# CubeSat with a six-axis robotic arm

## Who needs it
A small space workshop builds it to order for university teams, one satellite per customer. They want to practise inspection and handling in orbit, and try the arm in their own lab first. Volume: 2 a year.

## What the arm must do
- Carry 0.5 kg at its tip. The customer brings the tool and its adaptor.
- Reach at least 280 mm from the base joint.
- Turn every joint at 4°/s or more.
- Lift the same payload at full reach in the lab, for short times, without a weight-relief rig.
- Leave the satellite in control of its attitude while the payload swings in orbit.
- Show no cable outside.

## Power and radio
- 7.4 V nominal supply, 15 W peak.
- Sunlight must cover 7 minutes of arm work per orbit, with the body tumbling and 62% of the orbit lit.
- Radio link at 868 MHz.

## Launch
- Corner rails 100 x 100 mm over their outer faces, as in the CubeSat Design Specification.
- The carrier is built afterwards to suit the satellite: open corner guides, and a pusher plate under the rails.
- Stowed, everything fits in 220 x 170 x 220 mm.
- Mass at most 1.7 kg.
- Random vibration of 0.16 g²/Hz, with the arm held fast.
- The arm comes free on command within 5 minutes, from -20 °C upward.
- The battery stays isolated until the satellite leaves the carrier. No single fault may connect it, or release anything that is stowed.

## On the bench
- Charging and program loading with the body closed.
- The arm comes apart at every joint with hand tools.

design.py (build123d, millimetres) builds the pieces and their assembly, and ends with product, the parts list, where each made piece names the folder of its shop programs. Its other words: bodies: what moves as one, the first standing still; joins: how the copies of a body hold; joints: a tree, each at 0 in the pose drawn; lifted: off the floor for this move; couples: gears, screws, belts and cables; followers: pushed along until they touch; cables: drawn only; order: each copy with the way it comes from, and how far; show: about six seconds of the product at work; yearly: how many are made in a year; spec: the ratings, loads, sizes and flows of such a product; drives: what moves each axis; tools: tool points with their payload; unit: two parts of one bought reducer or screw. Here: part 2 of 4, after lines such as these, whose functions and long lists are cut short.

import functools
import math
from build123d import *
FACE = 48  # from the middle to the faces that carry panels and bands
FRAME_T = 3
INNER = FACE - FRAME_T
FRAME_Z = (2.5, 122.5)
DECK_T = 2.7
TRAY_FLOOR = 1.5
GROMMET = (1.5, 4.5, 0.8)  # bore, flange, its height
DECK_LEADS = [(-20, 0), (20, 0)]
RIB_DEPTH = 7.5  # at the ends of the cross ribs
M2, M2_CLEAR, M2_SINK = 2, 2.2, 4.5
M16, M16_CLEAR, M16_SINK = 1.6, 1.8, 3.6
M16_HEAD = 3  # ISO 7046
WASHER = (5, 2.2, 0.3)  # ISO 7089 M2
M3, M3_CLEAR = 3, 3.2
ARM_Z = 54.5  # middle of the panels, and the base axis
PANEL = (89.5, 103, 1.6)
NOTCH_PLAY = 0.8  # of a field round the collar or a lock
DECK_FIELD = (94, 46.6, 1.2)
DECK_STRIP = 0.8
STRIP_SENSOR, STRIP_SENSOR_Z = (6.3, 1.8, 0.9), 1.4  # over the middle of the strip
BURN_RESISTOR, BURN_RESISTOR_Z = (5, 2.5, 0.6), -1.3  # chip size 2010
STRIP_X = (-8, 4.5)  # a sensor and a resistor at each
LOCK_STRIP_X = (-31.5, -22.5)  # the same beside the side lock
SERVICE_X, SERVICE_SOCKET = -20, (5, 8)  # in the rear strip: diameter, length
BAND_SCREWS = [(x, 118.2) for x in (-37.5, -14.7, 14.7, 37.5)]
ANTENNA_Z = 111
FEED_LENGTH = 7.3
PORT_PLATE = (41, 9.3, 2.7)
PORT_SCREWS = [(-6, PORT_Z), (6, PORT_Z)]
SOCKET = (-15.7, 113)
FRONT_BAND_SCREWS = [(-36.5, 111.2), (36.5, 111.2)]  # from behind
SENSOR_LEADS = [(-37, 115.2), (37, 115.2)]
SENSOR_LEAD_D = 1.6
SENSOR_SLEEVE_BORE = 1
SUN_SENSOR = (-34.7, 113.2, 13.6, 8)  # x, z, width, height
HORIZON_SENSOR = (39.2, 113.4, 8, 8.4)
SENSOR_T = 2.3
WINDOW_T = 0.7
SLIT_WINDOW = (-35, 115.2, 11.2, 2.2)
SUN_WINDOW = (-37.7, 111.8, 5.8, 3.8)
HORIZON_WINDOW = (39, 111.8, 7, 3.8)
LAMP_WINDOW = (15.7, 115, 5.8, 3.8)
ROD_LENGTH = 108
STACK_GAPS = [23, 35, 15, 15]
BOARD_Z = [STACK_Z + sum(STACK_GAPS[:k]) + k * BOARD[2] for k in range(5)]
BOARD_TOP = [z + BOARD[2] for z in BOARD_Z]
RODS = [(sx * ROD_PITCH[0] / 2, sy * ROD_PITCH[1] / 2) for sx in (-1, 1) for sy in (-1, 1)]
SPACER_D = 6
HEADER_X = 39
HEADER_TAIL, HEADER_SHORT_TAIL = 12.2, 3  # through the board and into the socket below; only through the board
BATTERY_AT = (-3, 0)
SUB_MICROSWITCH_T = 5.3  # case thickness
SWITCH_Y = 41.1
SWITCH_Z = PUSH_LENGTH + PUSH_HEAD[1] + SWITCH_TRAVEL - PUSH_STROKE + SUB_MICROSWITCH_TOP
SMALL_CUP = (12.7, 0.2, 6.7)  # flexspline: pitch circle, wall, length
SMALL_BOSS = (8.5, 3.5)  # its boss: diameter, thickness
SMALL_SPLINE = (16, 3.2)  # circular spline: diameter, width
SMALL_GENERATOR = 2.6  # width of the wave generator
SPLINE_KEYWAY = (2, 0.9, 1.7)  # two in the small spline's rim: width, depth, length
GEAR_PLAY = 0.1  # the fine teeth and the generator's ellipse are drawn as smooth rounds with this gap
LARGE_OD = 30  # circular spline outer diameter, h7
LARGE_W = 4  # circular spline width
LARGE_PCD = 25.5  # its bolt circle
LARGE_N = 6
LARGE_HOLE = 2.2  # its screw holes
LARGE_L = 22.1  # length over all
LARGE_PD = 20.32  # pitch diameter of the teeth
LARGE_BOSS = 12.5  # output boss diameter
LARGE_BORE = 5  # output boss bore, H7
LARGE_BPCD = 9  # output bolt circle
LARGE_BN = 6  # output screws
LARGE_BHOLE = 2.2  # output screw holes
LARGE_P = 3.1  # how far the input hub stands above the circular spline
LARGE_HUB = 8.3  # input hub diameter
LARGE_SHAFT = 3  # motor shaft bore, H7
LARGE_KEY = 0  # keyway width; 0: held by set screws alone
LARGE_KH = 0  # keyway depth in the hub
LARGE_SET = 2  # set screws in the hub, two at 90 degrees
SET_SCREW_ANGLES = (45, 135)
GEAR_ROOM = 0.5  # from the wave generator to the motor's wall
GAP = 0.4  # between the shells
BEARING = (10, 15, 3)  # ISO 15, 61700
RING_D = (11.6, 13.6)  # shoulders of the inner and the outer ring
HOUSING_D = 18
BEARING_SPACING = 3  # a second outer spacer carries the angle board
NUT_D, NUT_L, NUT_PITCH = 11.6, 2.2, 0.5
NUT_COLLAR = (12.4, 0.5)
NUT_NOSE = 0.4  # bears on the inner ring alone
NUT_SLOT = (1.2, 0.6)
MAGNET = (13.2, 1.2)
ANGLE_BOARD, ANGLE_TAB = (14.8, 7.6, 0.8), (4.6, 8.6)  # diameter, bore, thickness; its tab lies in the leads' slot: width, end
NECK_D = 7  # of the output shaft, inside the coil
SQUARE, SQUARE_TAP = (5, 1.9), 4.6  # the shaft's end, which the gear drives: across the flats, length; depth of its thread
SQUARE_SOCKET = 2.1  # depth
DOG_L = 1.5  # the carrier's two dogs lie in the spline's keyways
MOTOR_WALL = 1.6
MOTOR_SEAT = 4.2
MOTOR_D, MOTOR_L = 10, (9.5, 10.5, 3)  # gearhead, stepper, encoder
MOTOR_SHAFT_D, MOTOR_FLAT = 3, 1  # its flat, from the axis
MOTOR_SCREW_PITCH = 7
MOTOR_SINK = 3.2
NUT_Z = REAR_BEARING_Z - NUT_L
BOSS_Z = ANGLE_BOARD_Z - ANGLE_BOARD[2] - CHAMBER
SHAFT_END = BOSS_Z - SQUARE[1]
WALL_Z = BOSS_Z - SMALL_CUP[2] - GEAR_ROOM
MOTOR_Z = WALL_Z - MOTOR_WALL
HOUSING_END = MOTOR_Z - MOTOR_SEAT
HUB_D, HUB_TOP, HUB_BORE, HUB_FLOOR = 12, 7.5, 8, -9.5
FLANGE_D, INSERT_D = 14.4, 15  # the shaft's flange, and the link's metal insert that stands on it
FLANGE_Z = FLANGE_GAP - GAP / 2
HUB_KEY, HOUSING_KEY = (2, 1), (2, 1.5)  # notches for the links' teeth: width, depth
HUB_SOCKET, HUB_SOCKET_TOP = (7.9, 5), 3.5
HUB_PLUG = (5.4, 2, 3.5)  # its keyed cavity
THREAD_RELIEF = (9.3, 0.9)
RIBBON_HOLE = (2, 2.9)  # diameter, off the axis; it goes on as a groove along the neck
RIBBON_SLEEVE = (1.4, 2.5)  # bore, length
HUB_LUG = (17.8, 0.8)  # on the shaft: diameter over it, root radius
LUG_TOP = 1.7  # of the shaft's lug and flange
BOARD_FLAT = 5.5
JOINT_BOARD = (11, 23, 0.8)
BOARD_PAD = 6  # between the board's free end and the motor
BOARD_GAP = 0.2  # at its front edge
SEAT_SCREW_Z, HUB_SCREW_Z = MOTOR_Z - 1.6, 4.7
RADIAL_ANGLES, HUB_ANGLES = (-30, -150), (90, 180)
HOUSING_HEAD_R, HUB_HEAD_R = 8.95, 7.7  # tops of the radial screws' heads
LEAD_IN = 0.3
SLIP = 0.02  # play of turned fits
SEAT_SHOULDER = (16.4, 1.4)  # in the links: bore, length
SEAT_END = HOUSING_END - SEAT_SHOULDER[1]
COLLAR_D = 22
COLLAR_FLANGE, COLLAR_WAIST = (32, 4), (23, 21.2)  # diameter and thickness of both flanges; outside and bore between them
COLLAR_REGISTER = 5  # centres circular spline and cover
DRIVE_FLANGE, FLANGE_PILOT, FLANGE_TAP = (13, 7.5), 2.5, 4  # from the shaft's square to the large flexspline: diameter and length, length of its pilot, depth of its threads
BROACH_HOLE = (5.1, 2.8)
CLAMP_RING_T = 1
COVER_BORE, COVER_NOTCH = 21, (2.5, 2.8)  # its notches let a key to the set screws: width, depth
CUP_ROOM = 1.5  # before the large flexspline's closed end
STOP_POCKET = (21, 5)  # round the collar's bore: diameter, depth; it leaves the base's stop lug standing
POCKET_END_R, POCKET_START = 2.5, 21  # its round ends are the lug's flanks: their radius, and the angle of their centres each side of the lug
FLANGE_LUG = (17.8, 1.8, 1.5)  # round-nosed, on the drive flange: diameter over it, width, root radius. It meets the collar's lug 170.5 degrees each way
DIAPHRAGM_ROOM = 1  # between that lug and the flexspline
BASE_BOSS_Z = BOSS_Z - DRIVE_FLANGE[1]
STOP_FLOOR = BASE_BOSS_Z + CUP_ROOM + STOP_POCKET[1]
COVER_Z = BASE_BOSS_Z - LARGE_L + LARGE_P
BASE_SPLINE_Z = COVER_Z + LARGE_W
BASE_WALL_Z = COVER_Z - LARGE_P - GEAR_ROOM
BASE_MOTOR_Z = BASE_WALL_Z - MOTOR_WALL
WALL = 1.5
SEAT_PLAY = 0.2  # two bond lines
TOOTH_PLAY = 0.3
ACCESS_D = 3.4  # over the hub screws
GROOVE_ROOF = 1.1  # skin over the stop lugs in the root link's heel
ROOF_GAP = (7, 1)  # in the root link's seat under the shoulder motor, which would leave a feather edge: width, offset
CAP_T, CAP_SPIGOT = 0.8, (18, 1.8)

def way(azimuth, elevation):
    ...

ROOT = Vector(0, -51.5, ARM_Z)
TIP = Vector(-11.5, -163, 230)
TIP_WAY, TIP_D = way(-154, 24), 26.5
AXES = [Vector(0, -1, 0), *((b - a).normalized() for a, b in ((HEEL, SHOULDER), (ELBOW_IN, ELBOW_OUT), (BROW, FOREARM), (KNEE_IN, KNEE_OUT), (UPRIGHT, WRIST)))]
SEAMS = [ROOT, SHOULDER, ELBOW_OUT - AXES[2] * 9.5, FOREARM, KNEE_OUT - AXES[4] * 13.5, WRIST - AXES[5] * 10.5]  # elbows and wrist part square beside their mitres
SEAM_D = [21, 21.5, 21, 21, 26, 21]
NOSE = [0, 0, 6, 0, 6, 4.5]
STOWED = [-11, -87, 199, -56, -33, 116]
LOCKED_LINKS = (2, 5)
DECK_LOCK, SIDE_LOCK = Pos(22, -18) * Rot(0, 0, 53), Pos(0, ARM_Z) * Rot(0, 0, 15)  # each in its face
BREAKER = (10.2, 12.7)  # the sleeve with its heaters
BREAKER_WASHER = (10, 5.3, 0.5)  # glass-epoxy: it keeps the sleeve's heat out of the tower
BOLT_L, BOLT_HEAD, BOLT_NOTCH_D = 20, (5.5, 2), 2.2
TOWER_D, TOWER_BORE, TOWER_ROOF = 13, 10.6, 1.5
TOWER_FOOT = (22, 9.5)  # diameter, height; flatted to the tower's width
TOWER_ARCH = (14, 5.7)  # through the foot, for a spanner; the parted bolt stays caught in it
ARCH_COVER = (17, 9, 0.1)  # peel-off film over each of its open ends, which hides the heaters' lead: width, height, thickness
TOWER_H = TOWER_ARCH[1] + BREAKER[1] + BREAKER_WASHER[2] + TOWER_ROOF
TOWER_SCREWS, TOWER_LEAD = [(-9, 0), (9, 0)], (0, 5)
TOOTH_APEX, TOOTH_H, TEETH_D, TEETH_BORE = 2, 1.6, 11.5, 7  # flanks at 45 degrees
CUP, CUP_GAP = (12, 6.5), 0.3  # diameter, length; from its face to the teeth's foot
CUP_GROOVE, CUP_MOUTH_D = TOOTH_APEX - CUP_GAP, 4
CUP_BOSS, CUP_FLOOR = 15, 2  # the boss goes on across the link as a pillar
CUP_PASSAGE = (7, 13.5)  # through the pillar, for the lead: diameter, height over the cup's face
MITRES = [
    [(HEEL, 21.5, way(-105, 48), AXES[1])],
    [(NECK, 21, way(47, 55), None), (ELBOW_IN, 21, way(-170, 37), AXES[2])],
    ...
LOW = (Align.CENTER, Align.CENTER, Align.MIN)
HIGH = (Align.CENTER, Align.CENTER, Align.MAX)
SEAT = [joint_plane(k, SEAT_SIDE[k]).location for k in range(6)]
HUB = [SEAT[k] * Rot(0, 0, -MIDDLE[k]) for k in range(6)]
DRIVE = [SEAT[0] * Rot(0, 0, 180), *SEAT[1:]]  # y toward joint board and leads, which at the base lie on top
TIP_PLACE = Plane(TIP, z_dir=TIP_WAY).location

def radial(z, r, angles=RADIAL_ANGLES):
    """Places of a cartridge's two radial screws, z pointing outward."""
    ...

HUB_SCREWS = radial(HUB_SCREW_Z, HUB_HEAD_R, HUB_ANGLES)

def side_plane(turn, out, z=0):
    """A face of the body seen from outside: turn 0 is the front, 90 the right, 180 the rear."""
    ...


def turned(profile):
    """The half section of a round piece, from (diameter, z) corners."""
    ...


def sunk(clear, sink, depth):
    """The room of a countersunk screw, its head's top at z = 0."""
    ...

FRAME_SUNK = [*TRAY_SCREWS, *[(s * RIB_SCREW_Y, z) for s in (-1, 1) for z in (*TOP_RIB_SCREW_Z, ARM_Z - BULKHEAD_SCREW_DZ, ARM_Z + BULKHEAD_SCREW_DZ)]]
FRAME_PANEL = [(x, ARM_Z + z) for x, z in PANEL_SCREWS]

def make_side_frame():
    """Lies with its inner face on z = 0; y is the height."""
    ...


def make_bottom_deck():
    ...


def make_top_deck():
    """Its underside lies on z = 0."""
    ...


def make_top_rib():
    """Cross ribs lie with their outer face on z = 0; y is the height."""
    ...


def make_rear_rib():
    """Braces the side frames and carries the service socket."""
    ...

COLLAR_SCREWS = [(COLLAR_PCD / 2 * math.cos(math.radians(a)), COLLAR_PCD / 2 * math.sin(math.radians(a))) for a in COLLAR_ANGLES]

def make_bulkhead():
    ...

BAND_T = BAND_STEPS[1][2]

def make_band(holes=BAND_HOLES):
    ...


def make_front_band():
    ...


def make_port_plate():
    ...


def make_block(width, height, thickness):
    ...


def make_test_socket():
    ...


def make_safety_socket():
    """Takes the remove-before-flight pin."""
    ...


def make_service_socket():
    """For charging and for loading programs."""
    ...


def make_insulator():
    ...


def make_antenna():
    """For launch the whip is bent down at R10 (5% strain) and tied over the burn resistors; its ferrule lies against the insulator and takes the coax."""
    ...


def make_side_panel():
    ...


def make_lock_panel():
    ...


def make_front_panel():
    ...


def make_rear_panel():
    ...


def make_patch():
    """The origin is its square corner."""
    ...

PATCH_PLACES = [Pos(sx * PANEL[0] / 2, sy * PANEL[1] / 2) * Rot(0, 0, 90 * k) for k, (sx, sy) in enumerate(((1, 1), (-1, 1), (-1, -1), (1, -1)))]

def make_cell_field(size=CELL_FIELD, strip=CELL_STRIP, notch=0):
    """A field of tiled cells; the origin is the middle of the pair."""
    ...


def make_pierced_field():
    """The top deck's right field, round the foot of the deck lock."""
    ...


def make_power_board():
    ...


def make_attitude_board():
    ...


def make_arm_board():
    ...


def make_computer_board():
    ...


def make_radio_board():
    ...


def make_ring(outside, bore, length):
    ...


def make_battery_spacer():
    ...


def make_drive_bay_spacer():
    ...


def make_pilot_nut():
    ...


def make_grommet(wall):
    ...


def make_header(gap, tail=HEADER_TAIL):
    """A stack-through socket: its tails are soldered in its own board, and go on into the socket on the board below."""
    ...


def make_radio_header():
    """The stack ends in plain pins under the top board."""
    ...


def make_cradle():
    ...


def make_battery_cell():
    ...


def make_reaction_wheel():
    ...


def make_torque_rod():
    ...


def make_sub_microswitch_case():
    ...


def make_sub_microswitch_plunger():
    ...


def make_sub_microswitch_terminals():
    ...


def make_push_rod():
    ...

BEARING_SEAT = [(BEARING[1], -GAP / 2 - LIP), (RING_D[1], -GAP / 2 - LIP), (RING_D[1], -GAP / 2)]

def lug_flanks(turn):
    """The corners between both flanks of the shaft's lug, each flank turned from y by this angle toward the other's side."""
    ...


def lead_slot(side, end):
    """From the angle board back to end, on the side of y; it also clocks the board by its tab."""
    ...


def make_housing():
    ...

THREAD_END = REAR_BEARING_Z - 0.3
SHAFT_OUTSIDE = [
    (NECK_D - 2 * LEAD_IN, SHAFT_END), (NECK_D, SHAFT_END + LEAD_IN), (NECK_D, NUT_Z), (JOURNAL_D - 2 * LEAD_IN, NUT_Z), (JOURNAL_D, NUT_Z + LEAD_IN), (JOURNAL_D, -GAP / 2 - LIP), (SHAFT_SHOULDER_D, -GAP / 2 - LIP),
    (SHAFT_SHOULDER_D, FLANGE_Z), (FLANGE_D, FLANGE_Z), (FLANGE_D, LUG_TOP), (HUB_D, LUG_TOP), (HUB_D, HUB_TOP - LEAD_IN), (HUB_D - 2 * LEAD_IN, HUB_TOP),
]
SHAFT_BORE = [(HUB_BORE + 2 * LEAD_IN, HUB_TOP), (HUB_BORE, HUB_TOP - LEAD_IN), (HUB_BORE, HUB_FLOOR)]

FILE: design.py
def make_output_shaft():
    with BuildPart() as shaft:
        revolve(turned([(0, SHAFT_END), *SHAFT_OUTSIDE, *SHAFT_BORE, (0, HUB_FLOOR)]), Axis.Z)
        revolve(turned([(THREAD_RELIEF[0], THREAD_END), (BEARING[1], THREAD_END), (BEARING[1], THREAD_END + THREAD_RELIEF[1]), (THREAD_RELIEF[0], THREAD_END + THREAD_RELIEF[1])]), Axis.Z, mode=Mode.SUBTRACT)
        with BuildSketch(Plane.XY.offset(SHAFT_END)):
            Circle(NECK_D)
            Rectangle(SQUARE[0], SQUARE[0], mode=Mode.SUBTRACT)
        extrude(amount=SQUARE[1], mode=Mode.SUBTRACT)
        with Locations((0, 0, SHAFT_END)):
            Cylinder(M2 / 2, SQUARE_TAP, align=LOW, mode=Mode.SUBTRACT)
        with Locations((0, RIBBON_HOLE[1], SHAFT_END)):
            Box(RIBBON_HOLE[0], NECK_D, NUT_Z - SHAFT_END, align=(Align.CENTER, Align.MIN, Align.MIN), mode=Mode.SUBTRACT)
            Cylinder(RIBBON_HOLE[0] / 2, HUB_FLOOR - SHAFT_END, align=LOW, mode=Mode.SUBTRACT)
        with BuildSketch(Plane.XY.offset(FLANGE_Z)) as lug:
            Polygon(*lug_flanks(180), align=None)
            Circle(HUB_LUG[0] / 2, mode=Mode.INTERSECT)
            Circle(FLANGE_D / 2)
            fillet([v for v in lug.vertices() if -FLANGE_D / 2 < v.Y < -HUB_BORE / 2], HUB_LUG[1])
            Circle(HUB_BORE / 2, mode=Mode.SUBTRACT)
        extrude(amount=LUG_TOP - FLANGE_Z)
        with Locations(*HUB_SCREWS):
            Cylinder(M16 / 2, HUB_HEAD_R - HUB_BORE / 2 + 0.5, align=HIGH, mode=Mode.SUBTRACT)
        with Locations((HUB_D / 2, 0, HUB_TOP)):
            Box(HUB_D, *HUB_KEY, align=HIGH, mode=Mode.SUBTRACT)
    return shaft.part


INSERT_OUTSIDE = [(INSERT_D, LUG_TOP), (INSERT_D, HUB_TOP - LEAD_IN), (INSERT_D - 2 * LEAD_IN, HUB_TOP)]
INSERT_BORE = [(HUB_D + SLIP + 2 * LEAD_IN, LUG_TOP), (HUB_D + SLIP, LUG_TOP + LEAD_IN), (HUB_D + SLIP, HUB_TOP)]
INSERT_SINK = M16_SINK + INSERT_D - 2 * HUB_HEAD_R


def make_hub_insert():
    """Bonded into each link: it gives the hub a turned seat, and the screws' heads metal to bear on."""
    with BuildPart() as insert:
        revolve(turned(INSERT_OUTSIDE + INSERT_BORE[::-1]), Axis.Z)
        with Locations(*radial(HUB_SCREW_Z, INSERT_D / 2, HUB_ANGLES)):
            add(sunk(M16_CLEAR, INSERT_SINK, 3), mode=Mode.SUBTRACT)
        with Locations((INSERT_D / 2, 0, HUB_TOP)):
            Box(INSERT_D, *HUB_KEY, align=HIGH, mode=Mode.SUBTRACT)
    return insert.part


def make_hub_socket():
    with BuildPart() as socket:
        Cylinder(HUB_SOCKET[0] / 2, HUB_SOCKET[1], align=HIGH)
        Box(*HUB_PLUG, align=HIGH, mode=Mode.SUBTRACT)
        with Locations((0, HUB_PLUG[1] / 2)):
            Box(HUB_PLUG[1] / 2, *HUB_PLUG[1:], align=HIGH, mode=Mode.SUBTRACT)
    return socket.part


SPACER_OUTSIDE = BEARING[1] - 2 * SLIP


def make_bearing_spacer():
    return make_ring(SPACER_OUTSIDE, RING_D[1], BEARING_SPACING)


INNER_SPACER_BORE = BEARING[0] + 2 * SLIP


def make_inner_spacer():
    """Ground to suit its pair of bearings, so that the tight nut preloads them with 30 N and they cannot lift."""
    return make_ring(RING_D[0], INNER_SPACER_BORE, BEARING_SPACING)


NUT_COLLAR_Z = NUT_L - NUT_NOSE - NUT_COLLAR[1]
NUT_OUTSIDE = [(NUT_D, 0), (NUT_D, NUT_COLLAR_Z), (NUT_COLLAR[0], NUT_COLLAR_Z), (NUT_COLLAR[0], NUT_L - NUT_NOSE), (RING_D[0], NUT_L - NUT_NOSE), (RING_D[0], NUT_L)]


def make_ring_nut():
    with BuildPart() as nut:
        revolve(turned([(BEARING[0], 0), *NUT_OUTSIDE, (BEARING[0], NUT_L)]), Axis.Z)
        Box(NUT_COLLAR[0], *NUT_SLOT, align=LOW, mode=Mode.SUBTRACT)
    return nut.part


def motor_seat(face):
    """The bore for a gearmotor whose face lies at this height."""
    return [(MOTOR_D + SLIP + 2 * LEAD_IN, face - MOTOR_SEAT), (MOTOR_D + SLIP, face - MOTOR_SEAT + LEAD_IN), (MOTOR_D + SLIP, face)]


CARRIER_D = SMALL_SPLINE[0] - SLIP
CARRIER_HOLE = MOTOR_SHAFT_D + 0.2
DOG = (SPLINE_KEYWAY[0] - 2 * SLIP, SMALL_SPLINE[0] / 2 - SPLINE_KEYWAY[1] + 0.05)  # width, inner face
MOTOR_SCREWS = [(s * MOTOR_SCREW_PITCH / 2, 0) for s in (-1, 1)]


def make_motor_carrier():
    with BuildPart() as carrier:
        revolve(turned([(CARRIER_D, HOUSING_END), (CARRIER_D, WALL_Z), (CARRIER_HOLE, WALL_Z), (CARRIER_HOLE, MOTOR_Z), *motor_seat(MOTOR_Z)[::-1]]), Axis.Z)
        with BuildSketch(Plane.XY.offset(WALL_Z)):
            Circle(CARRIER_D / 2)
            Rectangle(CARRIER_D + 1, DOG[0], mode=Mode.INTERSECT)
            Rectangle(2 * DOG[1], CARRIER_D, mode=Mode.SUBTRACT)
        extrude(amount=DOG_L)
        with Locations((0, BOARD_FLAT, WALL_Z)):
            Box(CARRIER_D, CARRIER_D, WALL_Z - HOUSING_END, align=(Align.CENTER, Align.MIN, Align.MAX), mode=Mode.SUBTRACT)
        with Locations(*[(x, y, WALL_Z) for x, y in MOTOR_SCREWS]):
            add(sunk(M16_CLEAR, MOTOR_SINK, MOTOR_WALL), mode=Mode.SUBTRACT)
        with Locations(*radial(SEAT_SCREW_Z, CARRIER_D / 2)):
            add(sunk(M16, M2, (CARRIER_D - MOTOR_D) / 2 + 0.5), mode=Mode.SUBTRACT)
    return carrier.part


def make_gearmotor():
    gearhead, stepper, encoder = MOTOR_L
    with BuildPart() as case:
        revolve(turned([(0, -2), (MOTOR_SHAFT_D + 0.04, -2), (MOTOR_SHAFT_D + 0.04, 0), (MOTOR_D - 0.4, 0), (MOTOR_D, -0.2), (MOTOR_D, -gearhead), (MOTOR_D - 1, -gearhead), (MOTOR_D - 1, -gearhead - 0.5), (MOTOR_D, -gearhead - 0.5),
                        (MOTOR_D, -gearhead - stepper), (MOTOR_D - 1, -gearhead - stepper), (MOTOR_D - 1, -gearhead - stepper - encoder), (0, -gearhead - stepper - encoder)]), Axis.Z)
        with Locations(*MOTOR_SCREWS):
            Cylinder(M16 / 2, 3.2, align=HIGH, mode=Mode.SUBTRACT)
    return case.part


def make_gearmotor_output():
    length = MOTOR_WALL + GEAR_ROOM + SMALL_GENERATOR
    with BuildPart() as output:
        with Locations((0, 0, -2)):
            Cylinder(MOTOR_SHAFT_D / 2, length + 2, align=LOW)
        with Locations((MOTOR_FLAT + MOTOR_SHAFT_D / 2, 0, length)):
            Box(MOTOR_SHAFT_D, MOTOR_SHAFT_D, SMALL_GENERATOR, align=HIGH, mode=Mode.SUBTRACT)
    return output.part


def make_flexspline():
    """Ordered with a square socket in its boss, which lies under z = 0."""
    (pitch_d, wall, length), (boss_d, boss_t) = SMALL_CUP, SMALL_BOSS
    outside, inside = pitch_d - GEAR_PLAY, pitch_d - GEAR_PLAY - 2 * wall
    with BuildPart() as cup:
        revolve(turned([(0, 0), (boss_d, 0), (boss_d, -wall), (outside - 4 * wall, -wall), (outside, -3 * wall), (outside, -length), (inside, -length),
                        (inside, -3.5 * wall), (inside - 3 * wall, -2 * wall), (boss_d, -2 * wall), (boss_d, -boss_t), (0, -boss_t)]), Axis.Z)
        Box(SQUARE[0] + SLIP, SQUARE[0] + SLIP, SQUARE_SOCKET, align=HIGH, mode=Mode.SUBTRACT)
        with Locations(Pos(0, 0, -SMALL_BOSS[1]) * Rot(180, 0, 0)):
            add(sunk(M2_CLEAR, M2_SINK, SMALL_BOSS[1]), mode=Mode.SUBTRACT)
    return cup.part


def make_circular_spline():
    width, depth, length = SPLINE_KEYWAY
    with BuildPart() as ring:
        Cylinder(SMALL_SPLINE[0] / 2, SMALL_SPLINE[1], align=HIGH)
        chamfer(ring.edges().filter_by(GeomType.CIRCLE), LEAD_IN / 2)
        Hole(SMALL_CUP[0] / 2)
        with Locations((0, 0, -SMALL_SPLINE[1])), GridLocations(SMALL_SPLINE[0], 0, 2, 1):
            Box(2 * depth, width, length, align=LOW, mode=Mode.SUBTRACT)
    return ring.part


def make_wave_generator():
    """The cam in its thin ball bearing, with the gap between the races; its rear lies on z = 0."""
    d, gap = SMALL_CUP[0] - 2 * SMALL_CUP[1] - 2 * GEAR_PLAY, SMALL_GENERATOR / 4
    with BuildPart() as generator:
        revolve(turned([(0, 0), (0.8 * d, 0), (0.8 * d, gap), (0.92 * d, gap), (0.92 * d, 0), (d, 0), (d, SMALL_GENERATOR), (0, SMALL_GENERATOR)]), Axis.Z)
        with BuildSketch():
            Circle((MOTOR_SHAFT_D + SLIP) / 2)
            with Locations((MOTOR_FLAT + SLIP / 2 + MOTOR_SHAFT_D / 2, 0)):
                Rectangle(MOTOR_SHAFT_D, MOTOR_SHAFT_D, mode=Mode.SUBTRACT)
        extrude(amount=SMALL_GENERATOR, mode=Mode.SUBTRACT)
    return generator.part


def make_bearing_outer():
    """The balls and their cage are drawn as a plain band."""
    bore, outside, width = BEARING
    with BuildPart() as ring:
        revolve(turned([(RING_D[0] + 0.06, 0.6), (RING_D[1], 0.6), (RING_D[1], 0), (outside - 0.3, 0), (outside, 0.15), (outside, width - 0.15), (outside - 0.3, width), (RING_D[1], width), (RING_D[1], width - 0.6), (RING_D[0] + 0.06, width - 0.6)]), Axis.Z)
    return ring.part


def make_bearing_inner():
    bore, outside, width = BEARING
    with BuildPart() as ring:
        revolve(turned([(bore, 0.15), (bore + 0.3, 0), (RING_D[0], 0), (RING_D[0], width), (bore + 0.3, width), (bore, width - 0.15)]), Axis.Z)
    return ring.part


def make_joint_board():
    """Its front edge lies on y = 0."""
    with BuildPart() as board:
        with BuildSketch() as outline:
            Rectangle(*JOINT_BOARD[:2], align=(Align.CENTER, Align.MAX))
            fillet(outline.vertices(), 0.8)
        extrude(amount=JOINT_BOARD[2])
    return board.part

def make_angle_board():
    """Its sensor faces the magnet ring; the lead is soldered to the back of the tab."""
    d, bore, thickness = ANGLE_BOARD
    with BuildPart() as board:
        with BuildSketch() as outline:
            Circle(d / 2)
            Rectangle(*ANGLE_TAB, align=(Align.CENTER, Align.MIN))
            fillet(outline.vertices().filter_by_position(Axis.Y, bore / 2, d), 0.5)
        extrude(amount=thickness)
        Hole(bore / 2)
    return board.part


# ---- Base drive
def bolt_circle(d, count):
    return [tuple(way(360 / count * i, 0) * (d / 2))[:2] for i in range(count)]


BOSS_SCREWS, SPLINE_SCREWS = bolt_circle(LARGE_BPCD, LARGE_BN), bolt_circle(LARGE_PCD, LARGE_N)
COLLAR_FACE = ROOT.Y + FACE  # the bulkhead's front in the cartridge's frame
COLLAR_SEAT = COLLAR_FACE - RIB_DEPTH
COLLAR_END = BASE_SPLINE_Z - COLLAR_REGISTER
WAIST_Z = (COLLAR_SEAT - COLLAR_FLANGE[1], BASE_SPLINE_Z + COLLAR_FLANGE[1])
COLLAR_SLOT_END = BASE_BOSS_Z + CUP_ROOM
COLLAR_FRONT = [(COLLAR_D - SLIP - 2 * LEAD_IN, -GAP / 2), (COLLAR_D - SLIP, -GAP / 2 - LEAD_IN), (COLLAR_D - SLIP, COLLAR_SEAT), (COLLAR_FLANGE[0], COLLAR_SEAT)]
COLLAR_REAR = [(COLLAR_FLANGE[0], WAIST_Z[0]), (COLLAR_WAIST[0], WAIST_Z[0]), (COLLAR_WAIST[0], WAIST_Z[1]), (COLLAR_FLANGE[0], WAIST_Z[1]), (COLLAR_FLANGE[0], COLLAR_END)]
COLLAR_BORE = [
    (LARGE_OD + 2 * LEAD_IN, COLLAR_END), (LARGE_OD, COLLAR_END + LEAD_IN), (LARGE_OD, BASE_SPLINE_Z), (COLLAR_WAIST[1], BASE_SPLINE_Z),
    (COLLAR_WAIST[1], BASE_BOSS_Z + CUP_ROOM), (BEARING[1] + 2 * LEAD_IN, BASE_BOSS_Z + CUP_ROOM), (BEARING[1] + 2 * LEAD_IN, STOP_FLOOR), (BEARING[1], STOP_FLOOR + LEAD_IN), *BEARING_SEAT,
]
POCKET_R = STOP_POCKET[0] / 2 - POCKET_END_R


def make_collar():
    with BuildPart() as collar:
        revolve(turned([*COLLAR_FRONT, *COLLAR_REAR, *COLLAR_BORE]), Axis.Z)
        with BuildSketch(Plane.XY.offset(STOP_FLOOR)):
            with BuildLine(mode=Mode.PRIVATE) as middle:
                CenterArc((0, 0), POCKET_R, 90 + POCKET_START, 360 - 2 * POCKET_START)
            SlotArc(middle.edge(), 2 * POCKET_END_R)
        extrude(amount=-STOP_POCKET[1], mode=Mode.SUBTRACT)
        extrude(lead_slot(-1, COLLAR_SLOT_END), COLLAR_FLANGE[0] / 2, mode=Mode.SUBTRACT)
        with Locations(*[(x, y, z) for points, z in ((COLLAR_SCREWS, COLLAR_SEAT), (SPLINE_SCREWS, WAIST_Z[1])) for x, y in points]):
            Cylinder(M2 / 2, COLLAR_FLANGE[1], align=HIGH, mode=Mode.SUBTRACT)
    return collar.part


FLANGE_END = -DRIVE_FLANGE[1] - FLANGE_PILOT
FLANGE_OUTSIDE = [(LARGE_BORE - SLIP - 2 * LEAD_IN, FLANGE_END), (LARGE_BORE - SLIP, FLANGE_END + LEAD_IN), (LARGE_BORE - SLIP, -DRIVE_FLANGE[1]), (DRIVE_FLANGE[0], -DRIVE_FLANGE[1]), (DRIVE_FLANGE[0], 0)]
FLANGE_LUG_Z = (DIAPHRAGM_ROOM - DRIVE_FLANGE[1], STOP_FLOOR - GAP - BOSS_Z)


def make_drive_flange():
    """Its front lies on z = 0. It goes on the square with its stop lug in line with the shaft's."""
    over, width, root = FLANGE_LUG
    with BuildPart() as flange:
        revolve(turned([(M2_CLEAR, FLANGE_END), *FLANGE_OUTSIDE, (BROACH_HOLE[0], 0), (BROACH_HOLE[0], -BROACH_HOLE[1]), (M2_CLEAR, -BROACH_HOLE[1])]), Axis.Z)
        with BuildSketch(Plane.XY.offset(FLANGE_LUG_Z[0])) as lug:
            with Locations((0, -over / 4)):
                SlotOverall(over / 2, width, rotation=90)
            Circle(DRIVE_FLANGE[0] / 2)
            fillet([v for v in lug.vertices() if -DRIVE_FLANGE[0] / 2 < v.Y < -SQUARE[0] / 2], root)
            Circle(BROACH_HOLE[0] / 2, mode=Mode.SUBTRACT)
        extrude(amount=FLANGE_LUG_Z[1] - FLANGE_LUG_Z[0])
        Box(SQUARE[0] + SLIP, SQUARE[0] + SLIP, SQUARE_SOCKET, align=HIGH, mode=Mode.SUBTRACT)
        with Locations(*[(x, y, -DRIVE_FLANGE[1]) for x, y in BOSS_SCREWS]):
            Cylinder(M2 / 2, FLANGE_TAP, align=LOW, mode=Mode.SUBTRACT)
    return flange.part


CLAMP_RING_BORE = LARGE_BORE + 0.1


def make_clamp_ring():
    """Keeps the screws' heads off the flexspline's diaphragm."""
    with BuildPart() as ring:
        Cylinder(DRIVE_FLANGE[0] / 2, CLAMP_RING_T, align=LOW)
        Hole(CLAMP_RING_BORE / 2)
        with Locations(*BOSS_SCREWS):
            Hole(M2_CLEAR / 2)
    return ring.part


COVER_D, COVER_END = LARGE_OD - SLIP, BASE_MOTOR_Z - MOTOR_SEAT
COVER_OUTSIDE = [(CARRIER_D, COVER_END), (CARRIER_D, BASE_MOTOR_Z), (COVER_D, BASE_MOTOR_Z), (COVER_D, COVER_Z)]


def make_gear_cover():
    """Carries the base's gearmotor and joint board."""
    with BuildPart() as cover:
        revolve(turned([*COVER_OUTSIDE, (COVER_BORE, COVER_Z), (COVER_BORE, BASE_WALL_Z), (CARRIER_HOLE, BASE_WALL_Z), (CARRIER_HOLE, BASE_MOTOR_Z), *motor_seat(BASE_MOTOR_Z)[::-1]]), Axis.Z)
        with Locations((0, BOARD_FLAT, BASE_MOTOR_Z)):
            Box(CARRIER_D, CARRIER_D, MOTOR_SEAT, align=(Align.CENTER, Align.MIN, Align.MAX), mode=Mode.SUBTRACT)
        with Locations(*[Pos(0, 0, COVER_Z) * Rot(0, 0, a) for a in SET_SCREW_ANGLES]):
            Box(COVER_D, *COVER_NOTCH, align=(Align.MIN, Align.CENTER, Align.MAX), mode=Mode.SUBTRACT)
        with Locations(*[(x, y, COVER_Z) for x, y in SPLINE_SCREWS]):
            Hole(M2_CLEAR / 2)
        with Locations(*[(x, y, BASE_WALL_Z) for x, y in MOTOR_SCREWS]):
            add(sunk(M16_CLEAR, MOTOR_SINK, MOTOR_WALL), mode=Mode.SUBTRACT)
    return cover.part


def make_large_circular_spline():
    with BuildPart() as ring:
        Cylinder(LARGE_OD / 2, LARGE_W, align=(Align.CENTER, Align.CENTER, Align.MIN))
        chamfer(ring.edges().filter_by(GeomType.CIRCLE), 0.01 * LARGE_OD)
        Hole(0.501 * LARGE_PD)  # the fine teeth (0.2 to 1 mm high) are drawn as smooth faces
        with PolarLocations(LARGE_PCD / 2, LARGE_N):
            Hole(LARGE_HOLE / 2)
    return ring.part


def make_large_flexspline():
    r, t = 0.4965 * LARGE_PD, 0.012 * LARGE_PD  # outside radius and wall of the cup
    low, b = LARGE_P + LARGE_W - LARGE_L, LARGE_BOSS / 2
    with BuildPart() as cup:
        with BuildSketch(Plane.XZ):
            with BuildLine():
                Polyline((0, low), (b, low), (b, low + t / 2), (r - 4 * t, low + t / 2), (r - t / 2, low + 4 * t), (r - t / 2, -t), (r, 0), (r, LARGE_W),
                         (r - 1.5 * t, LARGE_W), (r - 1.5 * t, -t), (r - 1.5 * t, low + 4.5 * t), (r - 4.5 * t, low + 1.5 * t), (b, low + 1.5 * t), (b, low + 7 * t), (0, low + 7 * t), close=True)
            make_face()
        revolve(axis=Axis.Z)
        Hole(LARGE_BORE / 2)
        with PolarLocations(LARGE_BPCD / 2, LARGE_BN):
            Hole(LARGE_BHOLE / 2)
    return cup.part


def make_large_wave_generator():
    ball, mid = 0.07 * LARGE_PD, 0.41 * LARGE_PD  # balls of the thin bearing and their circle; its ellipse (a few tenths) isn't drawn
    up = (Align.CENTER, Align.CENTER, Align.MAX)
    with BuildPart() as plug:
        with Locations((0, 0, LARGE_W - 0.3)):
            Cylinder(0.475 * LARGE_PD, LARGE_W - 0.3, align=up)
        with BuildSketch(Plane.XY.offset(LARGE_W)):  # gap between the races, where the balls show
            Circle(mid + 0.4 * ball)
            Circle(mid - 0.4 * ball, mode=Mode.SUBTRACT)
        extrude(amount=-LARGE_W / 2, mode=Mode.SUBTRACT)
        with Locations((0, 0, LARGE_W / 2)):
            with PolarLocations(mid, 23):
                Sphere(ball / 2)
        with Locations((0, 0, LARGE_W + LARGE_P)):
            Cylinder(LARGE_HUB / 2, LARGE_W + LARGE_P, align=up)
            Hole(LARGE_SHAFT / 2)
            if LARGE_KEY:
                with Locations((0, LARGE_SHAFT / 4 + LARGE_KH / 2, 0)):
                    Box(LARGE_KEY, LARGE_SHAFT / 2 + LARGE_KH, 3 * (LARGE_W + LARGE_P), mode=Mode.SUBTRACT)
        with Locations(Location((0, -LARGE_HUB / 4, LARGE_W + LARGE_P / 2), (90, 0, 0)), Location((LARGE_HUB / 4, 0, LARGE_W + LARGE_P / 2), (0, 90, 0))):
            Cylinder(LARGE_SET / 2, LARGE_HUB / 2, mode=Mode.SUBTRACT)
    return plug.part


SET_SCREW_L, SET_SCREW_Z = 3, LARGE_W + LARGE_P / 2
SET_SCREW_HOLES = radial(SET_SCREW_Z, LARGE_HUB / 2, (0, -90))
LARGE_SET_PLACE = Pos(0, 0, BASE_SPLINE_Z) * Rot(0, 180, 0)


# ---- Link shells and cap
def link_rows(k):
    """The sections of link k, from its hub to the next seam."""
    last = (SEAMS[k + 1] - AXES[k + 1] * (GAP / 2), SEAM_D[k + 1], AXES[k + 1], None) if k < 5 else (TIP - TIP_WAY * CAP_T, TIP_D, TIP_WAY, None)
    return [(SEAMS[k] + AXES[k] * (GAP / 2), SEAM_D[k], AXES[k], None), *MITRES[k], last]


def sections(rows, wall):
    """Each row as an ellipse (centre and two half axes), clocked so that the runs between them don't twist."""
    out = []
    for centre, d, normal, run in rows:
        tube = Plane(centre, z_dir=run or normal)
        u, v = [(w - tube.z_dir * (w.dot(normal) / tube.z_dir.dot(normal))) * (d / 2 - wall) for w in (tube.x_dir, tube.y_dir)]
        if out:
            along = (centre - out[-1][0]).normalized()
            p, q = [w - along * w.dot(along) for w in out[-1][1:]]
            turn = math.atan2(p.dot(v) - q.dot(u), p.dot(u) + q.dot(v))
            u, v = u * math.cos(turn) + v * math.sin(turn), v * math.cos(turn) - u * math.sin(turn)
        out.append((centre, u, v))
    return out


def mitred_tube(k, wall=0):
    """The solid that link k's skin encloses, in its hub's frame."""
    wires = []
    for centre, u, v in sections(link_rows(k), wall):
        quarters = ((u, v), (v, -u), (-u, -v), (-v, u))
        wires.append(Wire([Edge.make_bezier(centre + a, centre + a + b, centre + b, weights=[1, math.sqrt(0.5), 1]) for a, b in quarters]).moved(HUB[k].inverse()))
    return Solid.make_loft(wires, ruled=True)


def bore(d, low, high):
    return Solid.make_cylinder(d / 2, high - low, Plane.XY.offset(low))


def hub_seat(k):
    """Room for the insert, the housing's nose, both stop lugs and the lead."""
    mouth, seat = GAP / 2 - NOSE[k], INSERT_D + SEAT_PLAY
    groove_d, floor = HOUSING_D + 2 * GAP, LUG_TOP + GAP
    profile = [(0, mouth - 1), (groove_d, mouth - 1), (groove_d, floor), (seat + 2 * LEAD_IN, floor), (seat, floor + LEAD_IN), (seat, HUB_TOP), (HUB_BORE + 2, HUB_TOP), (HUB_BORE + 2, HUB_TOP + 1.6), (0, HUB_TOP + 1.6)]
    return Solid.revolve(Face(Wire.make_polygon([(d / 2, 0, z) for d, z in profile])), 360, Axis.Z)


def housing_seat(k):
    mouth, seat = -GAP / 2 - NOSE[k], HOUSING_D + SEAT_PLAY
    profile = [(0, mouth + 1), (seat + 2 * LEAD_IN, mouth + 1), (seat + 2 * LEAD_IN, mouth), (seat, mouth - LEAD_IN), (seat, HOUSING_END), (SEAT_SHOULDER[0], HOUSING_END), (SEAT_SHOULDER[0], SEAT_END - 0.1), (0, SEAT_END - 0.1)]
    board_way = Solid.make_cylinder(seat / 2, HOUSING_END - SEAT_END + 0.1, Plane((0, 0, SEAT_END - 0.1), x_dir=way(30, 0), z_dir=(0, 0, 1)), 120)  # the shoulder is left out where the board passes
    return Solid.revolve(Face(Wire.make_polygon([(d / 2, 0, z) for d, z in profile])), 360, Axis.Z).fuse(board_way)


def stowed(k):
    """The move that takes link k to its place for launch."""
    move = Location()
    for at, axis, angle in zip(SEAMS[:k + 1], AXES, STOWED):
        move *= Pos(at) * Location((0, 0, 0), axis, angle) * Pos(-at)
    return move


LOCKS = [Pos(0, 0, FRAME_Z[1] + DECK_T) * DECK_LOCK, side_plane(90, FACE).location * SIDE_LOCK]
CUPS = {k: stowed(k).inverse() * lock * Pos(0, 0, TOWER_H + CUP_GAP) for k, lock in zip(LOCKED_LINKS, LOCKS)}  # z points into the link


def cup_passage(k):
    """The middle of the way through a cup's pillar, z along the link's last run."""
    (start, *_), (end, *_) = link_rows(k)[-2:]
    return Plane((CUPS[k] * Pos(0, 0, CUP_PASSAGE[1])).position, z_dir=end - start).location


def cup_pillar(k):
    passage = bore(CUP_PASSAGE[0], -CUP_BOSS, CUP_BOSS).moved(cup_passage(k))
    return bore(CUP_BOSS, -CUP_BOSS / 2, TIP_D).moved(CUPS[k]).cut(passage).moved(HUB[k].inverse())


def cup_seat():
    """Room for the cup and its bond line, and a spot face for the tower."""
    seat, spot = CUP[0] + SEAT_PLAY, TOWER_D + 1
    profile = [(0, -CUP_BOSS / 2), (spot, -CUP_BOSS / 2), (spot, 0), (seat + 2 * LEAD_IN, 0), (seat, LEAD_IN), (seat, CUP[1]), (0, CUP[1])]
    return Solid.revolve(Face(Wire.make_polygon([(d / 2, 0, z) for d, z in profile])), 360, Axis.Z)


@functools.cache
def make_link(k):
    far = HUB[k].inverse() * (SEAT[k + 1] if k < 5 else TIP_PLACE)
    if k < 5:
        far_plug, far_seat = bore(SEAM_D[k + 1] + 1, SEAT_END, 1), housing_seat(k + 1)
    else:
        far_plug, far_seat = bore(TIP_D + 2, -CAP_T - CAP_SPIGOT[1], 1), bore(CAP_SPIGOT[0] + 0.1, -CAP_T - CAP_SPIGOT[1] - 0.1, 1)
    room = mitred_tube(k, WALL).cut(bore(SEAM_D[k] + 3, -NOSE[k] - 1, HUB_TOP + 1.2), far_plug.moved(far), *([cup_pillar(k)] if k in CUPS else []))
    with BuildPart() as link:
        add(mitred_tube(k))
        if k == 0:
            add(bore(SEAM_D[k] - SLIP, GAP / 2, LUG_TOP + GAP + GROOVE_ROOF))
        add(room, mode=Mode.SUBTRACT)
        if k in CUPS:
            with Locations(HUB[k].inverse() * CUPS[k]):
                Cylinder(CUP_BOSS / 2 - LEAD_IN / 3, CUP[1] + CUP_FLOOR, align=LOW)
                add(cup_seat(), mode=Mode.SUBTRACT)
        add([hub_seat(k), far_seat.moved(far)], mode=Mode.SUBTRACT)
        if k == 0:
            add(bore(MOTOR_D + 2 * GAP, MOTOR_Z - sum(MOTOR_L) - GAP, MOTOR_Z).moved(far), mode=Mode.SUBTRACT)  # room for the shoulder motor's encoder
            with BuildSketch(Plane.XY.offset(HUB_TOP)):
                with Locations((ROOF_GAP[1], -INSERT_D / 2)):
                    Rectangle(ROOF_GAP[0], INSERT_D)
                Circle((INSERT_D + SEAT_PLAY) / 2, mode=Mode.INTERSECT)
            extrude(amount=WALL, mode=Mode.SUBTRACT)
        with Locations(*radial(HUB_SCREW_Z, HUB_D / 2, HUB_ANGLES)):
            Cylinder(ACCESS_D / 2, HUB_D * 3 / 4, align=LOW, mode=Mode.SUBTRACT)
        with Locations((INSERT_D / 2 - 1, 0, HUB_TOP)):
            Box(2.8, HUB_KEY[0] - TOOTH_PLAY, 2 * HUB_KEY[1] - TOOTH_PLAY)  # tooth for the notches of insert and hub
        if k < 5:
            with Locations(far * Pos(0, -HOUSING_D / 2 + 0.3, HOUSING_END)):
                Box(HOUSING_KEY[0] - TOOTH_PLAY, 1.2, 2 * HOUSING_KEY[1] - TOOTH_PLAY)  # tooth for the housing's notch
    return link.part


def make_root_link():
    return make_link(0)


def make_riser_link():
    return make_link(1)


def make_crest_link():
    return make_link(2)


def make_offset_link():
    return make_link(3)


def make_upright_link():
    return make_link(4)


def make_tip_link():
    return make_link(5)


CAP_END = -CAP_T - CAP_SPIGOT[1]
CAP_OUTSIDE = [(CAP_SPIGOT[0] - 2 * LEAD_IN, CAP_END), (CAP_SPIGOT[0], CAP_END + LEAD_IN), (CAP_SPIGOT[0], -CAP_T), (TIP_D, -CAP_T), (TIP_D, 0)]
CAP_BORE = [(CAP_SPIGOT[0] - 4, CAP_END), (CAP_SPIGOT[0] - 4, -1.2)]


def make_tip_cap():
    with BuildPart() as cap:
        revolve(turned([*CAP_OUTSIDE, (0, 0), (0, CAP_BORE[1][1]), *CAP_BORE[::-1]]), Axis.Z)
    return cap.part


# ---- Launch locks: foot on z = 0
def crossed_vees(height):
    """Two right-angled ridges that cross, standing on z = 0."""
    with BuildPart(mode=Mode.PRIVATE) as vees:
        for plane in (Plane.XZ, Plane.YZ):
            with BuildSketch(plane):
                Polygon((-height, 0), (height, 0), (0, height), align=None)
            extrude(amount=TOWER_D, both=True)
    return vees.part


TOWER_OUTSIDE = [(TOWER_D, TOWER_H), (TOWER_D, TOWER_FOOT[1]), TOWER_FOOT, (TOWER_FOOT[0], 0)]
TOWER_INSIDE = [(TOWER_BORE + 2 * LEAD_IN, TOWER_ARCH[1]), (TOWER_BORE, TOWER_ARCH[1] + LEAD_IN), (TOWER_BORE, TOWER_H - TOWER_ROOF)]


def make_lock_tower():
    teeth = crossed_vees(TOOTH_APEX) & bore(TEETH_D, 0, TOOTH_H).cut(bore(TEETH_BORE, 0, TOOTH_H))
    with BuildPart() as tower:
        revolve(turned([(M3_CLEAR, TOWER_H), *TOWER_OUTSIDE, (TOWER_INSIDE[0][0], 0), *TOWER_INSIDE, (M3_CLEAR, TOWER_H - TOWER_ROOF)]), Axis.Z)
        with GridLocations(0, 2 * TOWER_D, 1, 2):
            Box(TOWER_FOOT[0], TOWER_D, TOWER_FOOT[1], align=LOW, mode=Mode.SUBTRACT)
        Box(TOWER_ARCH[0], TOWER_FOOT[0], TOWER_ARCH[1], align=LOW, mode=Mode.SUBTRACT)
        with Locations((0, 0, TOWER_H)):
            add(teeth)
        with Locations(*TOWER_SCREWS):
            Hole(M2_CLEAR / 2)
    return tower.part


CUP_OUTSIDE = [(CUP[0], 0), (CUP[0], CUP[1] - LEAD_IN), (CUP[0] - 2 * LEAD_IN, CUP[1])]


def make_lock_cup():
    """Bonded into its link while it is bolted to its tower with the arm stowed, so that the bond line takes up the arm's errors."""
    grooves = crossed_vees(CUP_GROOVE)
    with BuildPart() as cup:
        revolve(turned([*CUP_OUTSIDE, (M3, CUP[1]), (M3, CUP_GROOVE), (CUP_MOUTH_D, CUP_GROOVE), (CUP_MOUTH_D, 0)]), Axis.Z)
        add(grooves, mode=Mode.SUBTRACT)
    return cup.part


def make_bolt_breaker():
    return make_ring(BREAKER[0], M3_CLEAR, BREAKER[1])


def make_breaker_bolt():
    """Drawn whole and backed out of the cup, its head on the tower's floor; when it is tight, its notch lies at the teeth's foot."""
    flats, head = BOLT_HEAD
    notch, flank, tip = head + TOWER_H - TOWER_ARCH[1], (M3 - BOLT_NOTCH_D) / 2, head + BOLT_L
    with BuildPart() as bolt:
        with BuildSketch():
            RegularPolygon(flats / 2, 6, major_radius=False)
        extrude(amount=head)
        revolve(turned([(0, head), (M3, head), (M3, notch - flank), (BOLT_NOTCH_D, notch), (M3, notch + flank), (M3, tip - LEAD_IN), (M3 - 2 * LEAD_IN, tip), (0, tip)]), Axis.Z)
    return bolt.part


# ---- Standard parts
def make_sunk_screw(d, head, length):
    with BuildPart() as screw:
        revolve(turned([(0, 0), (head, 0), (d, (d - head) / 2), (d, 0.2 - length), (d - 0.4, -length), (0, -length)]), Axis.Z)
        with BuildSketch():
            RegularPolygon(0.33 * d, 6, major_radius=False)
        extrude(amount=-0.4 * d, mode=Mode.SUBTRACT)
    return screw.part


def make_small_screw(length):
    """M1.6, countersunk, with a cross recess."""
    with BuildPart() as screw:
        revolve(turned([(0, 0), (M16_HEAD, 0), (M16_HEAD, (M16_HEAD - M16_SINK) / 2), (M16, (M16 - M16_SINK) / 2), (M16, 0.2 - length), (M16 - 0.4, -length), (0, -length)]), Axis.Z)
        Box(M16, M16 / 4, M16 / 2, align=HIGH, mode=Mode.SUBTRACT)
        Box(M16 / 4, M16, M16 / 2, align=HIGH, mode=Mode.SUBTRACT)
    return screw.part


def make_pan_screw(d, length, head=4, high=1.6):
    with BuildPart() as screw:
        revolve(turned([(0, high), (0.6 * head, high), (head, 0.45 * high), (head, 0), (d, 0), (d, 0.2 - length), (d - 0.4, -length), (0, -length)]), Axis.Z)
        with Locations((0, 0, high)):
            Box(head / 2, d / 4, high / 2, align=HIGH, mode=Mode.SUBTRACT)
            Box(d / 4, head / 2, high / 2, align=HIGH, mode=Mode.SUBTRACT)
    return screw.part


def make_cap_screw(d, length, head=3.8):
    with BuildPart() as screw:
        revolve(turned([(0, d), (head - 0.3, d), (head, d - 0.2), (head, 0), (d, 0), (d, 0.2 - length), (d - 0.4, -length), (0, -length)]), Axis.Z)
        with BuildSketch(Plane.XY.offset(d)):
            RegularPolygon(0.375 * d, 6, major_radius=False)
        extrude(amount=-0.55 * d, mode=Mode.SUBTRACT)
    return screw.part


def make_set_screw(d, length):
    with BuildPart() as screw:
        revolve(turned([(0, 0), (d, 0), (d, 0.24 - length), (d - 0.5, -length), (0, -length)]), Axis.Z)
        with BuildSketch():
            RegularPolygon(0.225 * d, 6, major_radius=False)
        extrude(amount=-0.6 * d, mode=Mode.SUBTRACT)
    return screw.part


def make_stack_rod():
    with BuildPart() as rod:
        Cylinder(M3 / 2, ROD_LENGTH, align=HIGH)
    return rod.part


# ---- Places
FRONT, RIGHT, REAR, LEFT = 0, 90, 180, 270
FLIP = Rot(0, 180, 0)


def on(turn, out, x=0, z=0):
    return side_plane(turn, out).location * Pos(x, z)


PANEL_OUT = FACE + PANEL[2]
BAND_OUT = FACE + BAND_T
SWITCH_PLACES = [Plane((x, SWITCH_Y, SWITCH_Z), x_dir=(0, 1, 0), z_dir=(-1, 0, 0)).location for x in (INNER, SUB_MICROSWITCH_T - INNER)]
STRIP_PLACES = [on(turn, PANEL_OUT, x, ARM_Z) for turn, row in ((RIGHT, LOCK_STRIP_X), (LEFT, STRIP_X)) for x in row]
MOTOR_PLACES = [drive * Pos(0, 0, MOTOR_Z if k else BASE_MOTOR_Z) for k, drive in enumerate(DRIVE)]
JOINT_BOARD_Z = [(WALL_Z if k else BASE_MOTOR_Z) - BOARD_GAP for k in range(6)]
JOINT_BOARD_PLACES = [drive * Plane((0, BOARD_FLAT, z), x_dir=(-1, 0, 0), z_dir=(0, 1, 0)).location for drive, z in zip(DRIVE, JOINT_BOARD_Z)]
SET_SCREW_PLACES = [DRIVE[0] * place for angle, r in zip(SET_SCREW_ANGLES, (MOTOR_FLAT, MOTOR_SHAFT_D / 2)) for place in radial(BASE_SPLINE_Z - SET_SCREW_Z, r + SET_SCREW_L, [angle])]  # the first on the shaft's flat
GROMMET_PLACES = [Pos(x, y, z) * turn for z, turn in ((FRAME_Z[1], Rot()), (FRAME_Z[0] + TRAY_FLOOR, FLIP)) for x, y in DECK_LEADS]
LOCK_GROMMET_PLACES = [lock * Pos(*TOWER_LEAD, -wall) for lock, wall in zip(LOCKS, (DECK_T, FRAME_T))]
ARCH_COVER_PLACES = [lock * Plane((0, s * TOWER_D / 2, TOWER_FOOT[1] / 2), x_dir=(1, 0, 0), z_dir=(0, s, 0)).location for lock in LOCKS for s in (-1, 1)]
DECK_FIELD_PLACES = [face * Rot(0, 0, a) for face in (Pos(0, 0, FRAME_Z[1] + DECK_T), Pos(0, 0, FRAME_Z[0]) * FLIP) for a in (270, 90)]
FRAME_SCREWS = [on(turn, FACE, *p) for turn in (RIGHT, LEFT) for p in FRAME_SUNK]

if __name__ == "__main__":
    frame, top_rib, band = make_side_frame(), make_top_rib(), make_band()
    field, notched_field, deck_field = make_cell_field(), make_cell_field(notch=COLLAR_D + NOTCH_PLAY), make_cell_field(DECK_FIELD, DECK_STRIP)
    strip_sensor, burn_resistor, small_window = make_block(*STRIP_SENSOR), make_block(*BURN_RESISTOR), make_block(*SUN_WINDOW[2:], WINDOW_T)
    insulator, antenna, cell, wheel, torque_rod = make_insulator(), make_antenna(), make_battery_cell(), make_reaction_wheel(), make_torque_rod()
    battery_spacer, bay_spacer, board_spacer = make_battery_spacer(), make_drive_bay_spacer(), make_ring(SPACER_D, M3_CLEAR, STACK_GAPS[2])
    board_header, insert, hub_socket = make_header(STACK_GAPS[2]), make_hub_insert(), make_hub_socket()
    rod, nut, push_rod = make_stack_rod(), make_pilot_nut(), make_push_rod()
    switch, plunger, terminals = make_sub_microswitch_case(), make_sub_microswitch_plunger(), make_sub_microswitch_terminals()

    housing, shaft, spacer, ring_nut, carrier = make_housing(), make_output_shaft(), make_bearing_spacer(), make_ring_nut(), make_motor_carrier()
    motor, output, outer_ring, inner_ring, joint_board = make_gearmotor(), make_gearmotor_output(), make_bearing_outer(), make_bearing_inner(), make_joint_board()
    inner_spacer, magnet = make_inner_spacer(), make_ring(MAGNET[0], NUT_D + 0.05, MAGNET[1])
    flexspline, circular_spline, wave_generator, angle_board = make_flexspline(), make_circular_spline(), make_wave_generator(), make_angle_board()
    cup_screw, frame_screw, collar_screw = [make_sunk_screw(M2, M2_SINK, length) for length in (5, 6, 10)]
    boss_screw, spline_screw, set_screw = make_cap_screw(M2, 6), make_cap_screw(M2, 14), make_set_screw(M2, SET_SCREW_L)
    housing_screw, short_screw = make_small_screw(3), make_small_screw(4)
    long_pan, short_pan, cradle_screw = make_pan_screw(M2, 8), make_pan_screw(M2, 5), make_pan_screw(M2, 6)
    grommet, lock_grommet, sensor_sleeve = make_grommet(TRAY_FLOOR), make_grommet(FRAME_T + GROMMET[2]), make_ring(SENSOR_LEAD_D - 2 * SLIP, SENSOR_SLEEVE_BORE, FRAME_T + BAND_T)
    ribbon_sleeve, board_pad = make_ring(RIBBON_HOLE[0] - 2 * SLIP, *RIBBON_SLEEVE), make_block(BOARD_PAD, BOARD_PAD, BOARD_FLAT - MOTOR_D / 2)
    washer, breaker_washer, patch, arch_cover = make_ring(*WASHER), make_ring(*BREAKER_WASHER), make_patch(), make_block(*ARCH_COVER)
    rear_band_screw, band_screw = [make_pan_screw(M16, length, 3.2, 1.3) for length in (5, 8)]
    tower, cup, breaker, breaker_bolt, tower_screw = make_lock_tower(), make_lock_cup(), make_bolt_breaker(), make_breaker_bolt(), make_cap_screw(M2, 12)
    assembly = Compound(children=[
        *[on(turn, INNER) * frame for turn in (RIGHT, LEFT)],  # Side frame
        Location() * make_bottom_deck(),  # Bottom deck-1
        Pos(0, 0, FRAME_Z[1]) * make_top_deck(),  # Top deck-1
        *[place * grommet for place in GROMMET_PLACES],  # Deck grommet
        *[place * lock_grommet for place in LOCK_GROMMET_PLACES],  # Lock grommet
        *[on(turn, FACE) * top_rib for turn in (FRONT, REAR)],  # Top rib
        on(REAR, FACE, 0, ARM_Z) * make_rear_rib(),  # Rear rib-1
        SEAT[0] * Pos(0, 0, COLLAR_FACE) * make_bulkhead(),  # Bulkhead-1
        *[place * frame_screw for place in FRAME_SCREWS],  # Frame screw
        *[on(turn, FACE) * band for turn in (RIGHT, LEFT, REAR)],  # Band
        *[on(turn, BAND_OUT, *p) * band_screw for turn in (LEFT, RIGHT) for p in BAND_SCREWS],  # Band screw
        *[lock * tower for lock in LOCKS],  # Lock tower
        *[lock * Pos(x, y, TOWER_FOOT[1]) * tower_screw for lock in LOCKS for x, y in TOWER_SCREWS],  # Tower screw
        *[lock * Pos(0, 0, TOWER_ARCH[1]) * breaker for lock in LOCKS],  # Bolt breaker
        *[lock * Pos(0, 0, TOWER_ARCH[1] + BREAKER[1]) * breaker_washer for lock in LOCKS],  # Breaker washer
        *[lock * breaker_bolt for lock in LOCKS],  # Breaker bolt
        *[place * arch_cover for place in ARCH_COVER_PLACES],  # Arch cover
        *[place * cup for place in CUPS.values()],  # Lock cup
        *[on(REAR, BAND_OUT, *p) * rear_band_screw for p in BAND_SCREWS],  # Rear band screw
        on(FRONT, FACE) * make_front_band(),  # Front band-1
        on(FRONT, BAND_OUT) * make_port_plate(),  # Port plate-1
        *[on(FRONT, INNER, *p) * FLIP * washer for p in PORT_SCREWS],  # Port washer
        *[on(FRONT, INNER - WASHER[2], *p) * FLIP * long_pan for p in PORT_SCREWS],  # Port screw
        *[on(FRONT, INNER, *p) * FLIP * short_pan for p in FRONT_BAND_SCREWS],  # Front band screw
        on(FRONT, BAND_OUT + PORT_PLATE[2], *SOCKET) * make_test_socket(),  # Test socket-1
        on(FRONT, BAND_OUT, *SUN_SENSOR[:2]) * make_block(*SUN_SENSOR[2:], SENSOR_T),  # Sun sensor-1
        on(FRONT, BAND_OUT, *HORIZON_SENSOR[:2]) * make_block(*HORIZON_SENSOR[2:], SENSOR_T),  # Horizon sensor-1
        *[on(FRONT, INNER, *p) * sensor_sleeve for p in SENSOR_LEADS],  # Sensor sleeve
        on(FRONT, BAND_OUT + SENSOR_T, *SLIT_WINDOW[:2]) * make_block(*SLIT_WINDOW[2:], WINDOW_T),  # Slit window-1
        on(FRONT, BAND_OUT + SENSOR_T, *HORIZON_WINDOW[:2]) * make_block(*HORIZON_WINDOW[2:], WINDOW_T),  # Horizon window-1
        on(FRONT, BAND_OUT + SENSOR_T, *SUN_WINDOW[:2]) * small_window,  # Sun window-1
        on(FRONT, BAND_OUT + PORT_PLATE[2], *LAMP_WINDOW[:2]) * small_window,  # Retroreflector-1
        on(REAR, BAND_OUT, 0, ANTENNA_Z) * make_safety_socket(),  # Safety socket-1
        on(REAR, PANEL_OUT, SERVICE_X, ARM_Z) * make_service_socket(),  # Service socket-1
        *[on(turn, BAND_OUT, 0, ANTENNA_Z) * insulator for turn in (RIGHT, LEFT)],  # Antenna insulator
        *[on(turn, BAND_OUT - FEED_LENGTH, 0, ANTENNA_Z) * antenna for turn in (RIGHT, LEFT)],  # Antenna
        on(RIGHT, PANEL_OUT, 0, ARM_Z) * FLIP * make_lock_panel(),  # Lock panel-1
        on(LEFT, PANEL_OUT, 0, ARM_Z) * FLIP * make_side_panel(),  # Side panel-1
        on(FRONT, PANEL_OUT, 0, ARM_Z) * FLIP * make_front_panel(),  # Front panel-1
        on(REAR, PANEL_OUT, 0, ARM_Z) * FLIP * make_rear_panel(),  # Rear panel-1
        *[on(turn, PANEL_OUT, *p) * short_screw for turn in (RIGHT, LEFT, FRONT, REAR) for p in FRAME_PANEL],  # Panel screw
        *[on(turn, PANEL_OUT, 0, ARM_Z) * place * patch for turn in (RIGHT, LEFT, FRONT, REAR) for place in PATCH_PLACES],  # Corner patch
        *[on(turn, PANEL_OUT, 0, ARM_Z) * Rot(0, 0, a) * field for turn in (LEFT, REAR) for a in (0, 180)],  # Cell field
        *[on(turn, PANEL_OUT, 0, ARM_Z) * Rot(0, 0, a) * notched_field for turn in (FRONT, RIGHT) for a in (0, 180)],  # Front cell field
        DECK_FIELD_PLACES[0] * make_pierced_field(),  # Pierced cell field-1
        *[place * deck_field for place in DECK_FIELD_PLACES[1:]],  # Deck cell field
        *[place * Pos(0, STRIP_SENSOR_Z) * strip_sensor for place in STRIP_PLACES],  # Panel sensor
        *[place * Pos(0, BURN_RESISTOR_Z) * burn_resistor for place in STRIP_PLACES],  # Burn resistor
        *[Pos(x, y, FRAME_Z[0] + 1 + ROD_LENGTH) * rod for x, y in RODS],  # Stack rod
        Pos(0, 0, BOARD_Z[0]) * make_power_board(),  # Power board-1
        Pos(0, 0, BOARD_Z[1]) * make_attitude_board(),  # Attitude board-1
        Pos(0, 0, BOARD_Z[2]) * make_arm_board(),  # Arm board-1
        Pos(0, 0, BOARD_Z[3]) * make_computer_board(),  # Computer board-1
        Pos(0, 0, BOARD_Z[4]) * make_radio_board(),  # Radio board-1
        *[Pos(x, y, BOARD_TOP[0]) * battery_spacer for x, y in RODS],  # Battery spacer
        *[Pos(x, y, BOARD_TOP[1]) * bay_spacer for x, y in RODS],  # Drive bay spacer
        *[Pos(x, y, z) * board_spacer for z in BOARD_TOP[2:4] for x, y in RODS],  # Board spacer
        Pos(HEADER_X, 0, BOARD_TOP[0]) * make_header(STACK_GAPS[0], HEADER_SHORT_TAIL),  # Battery header-1
        Pos(HEADER_X, 0, BOARD_TOP[1]) * make_header(STACK_GAPS[1]),  # Drive bay header-1
        *[Pos(HEADER_X, 0, z) * board_header for z in BOARD_TOP[2:4]],  # Board header
        Pos(HEADER_X, 0, BOARD_Z[4]) * make_radio_header(),  # Radio header-1
        *[Pos(x, y, BOARD_TOP[4]) * nut for x, y in RODS],  # Pilot nut
        Pos(*BATTERY_AT, BOARD_TOP[0]) * make_cradle(),  # Battery cradle-1
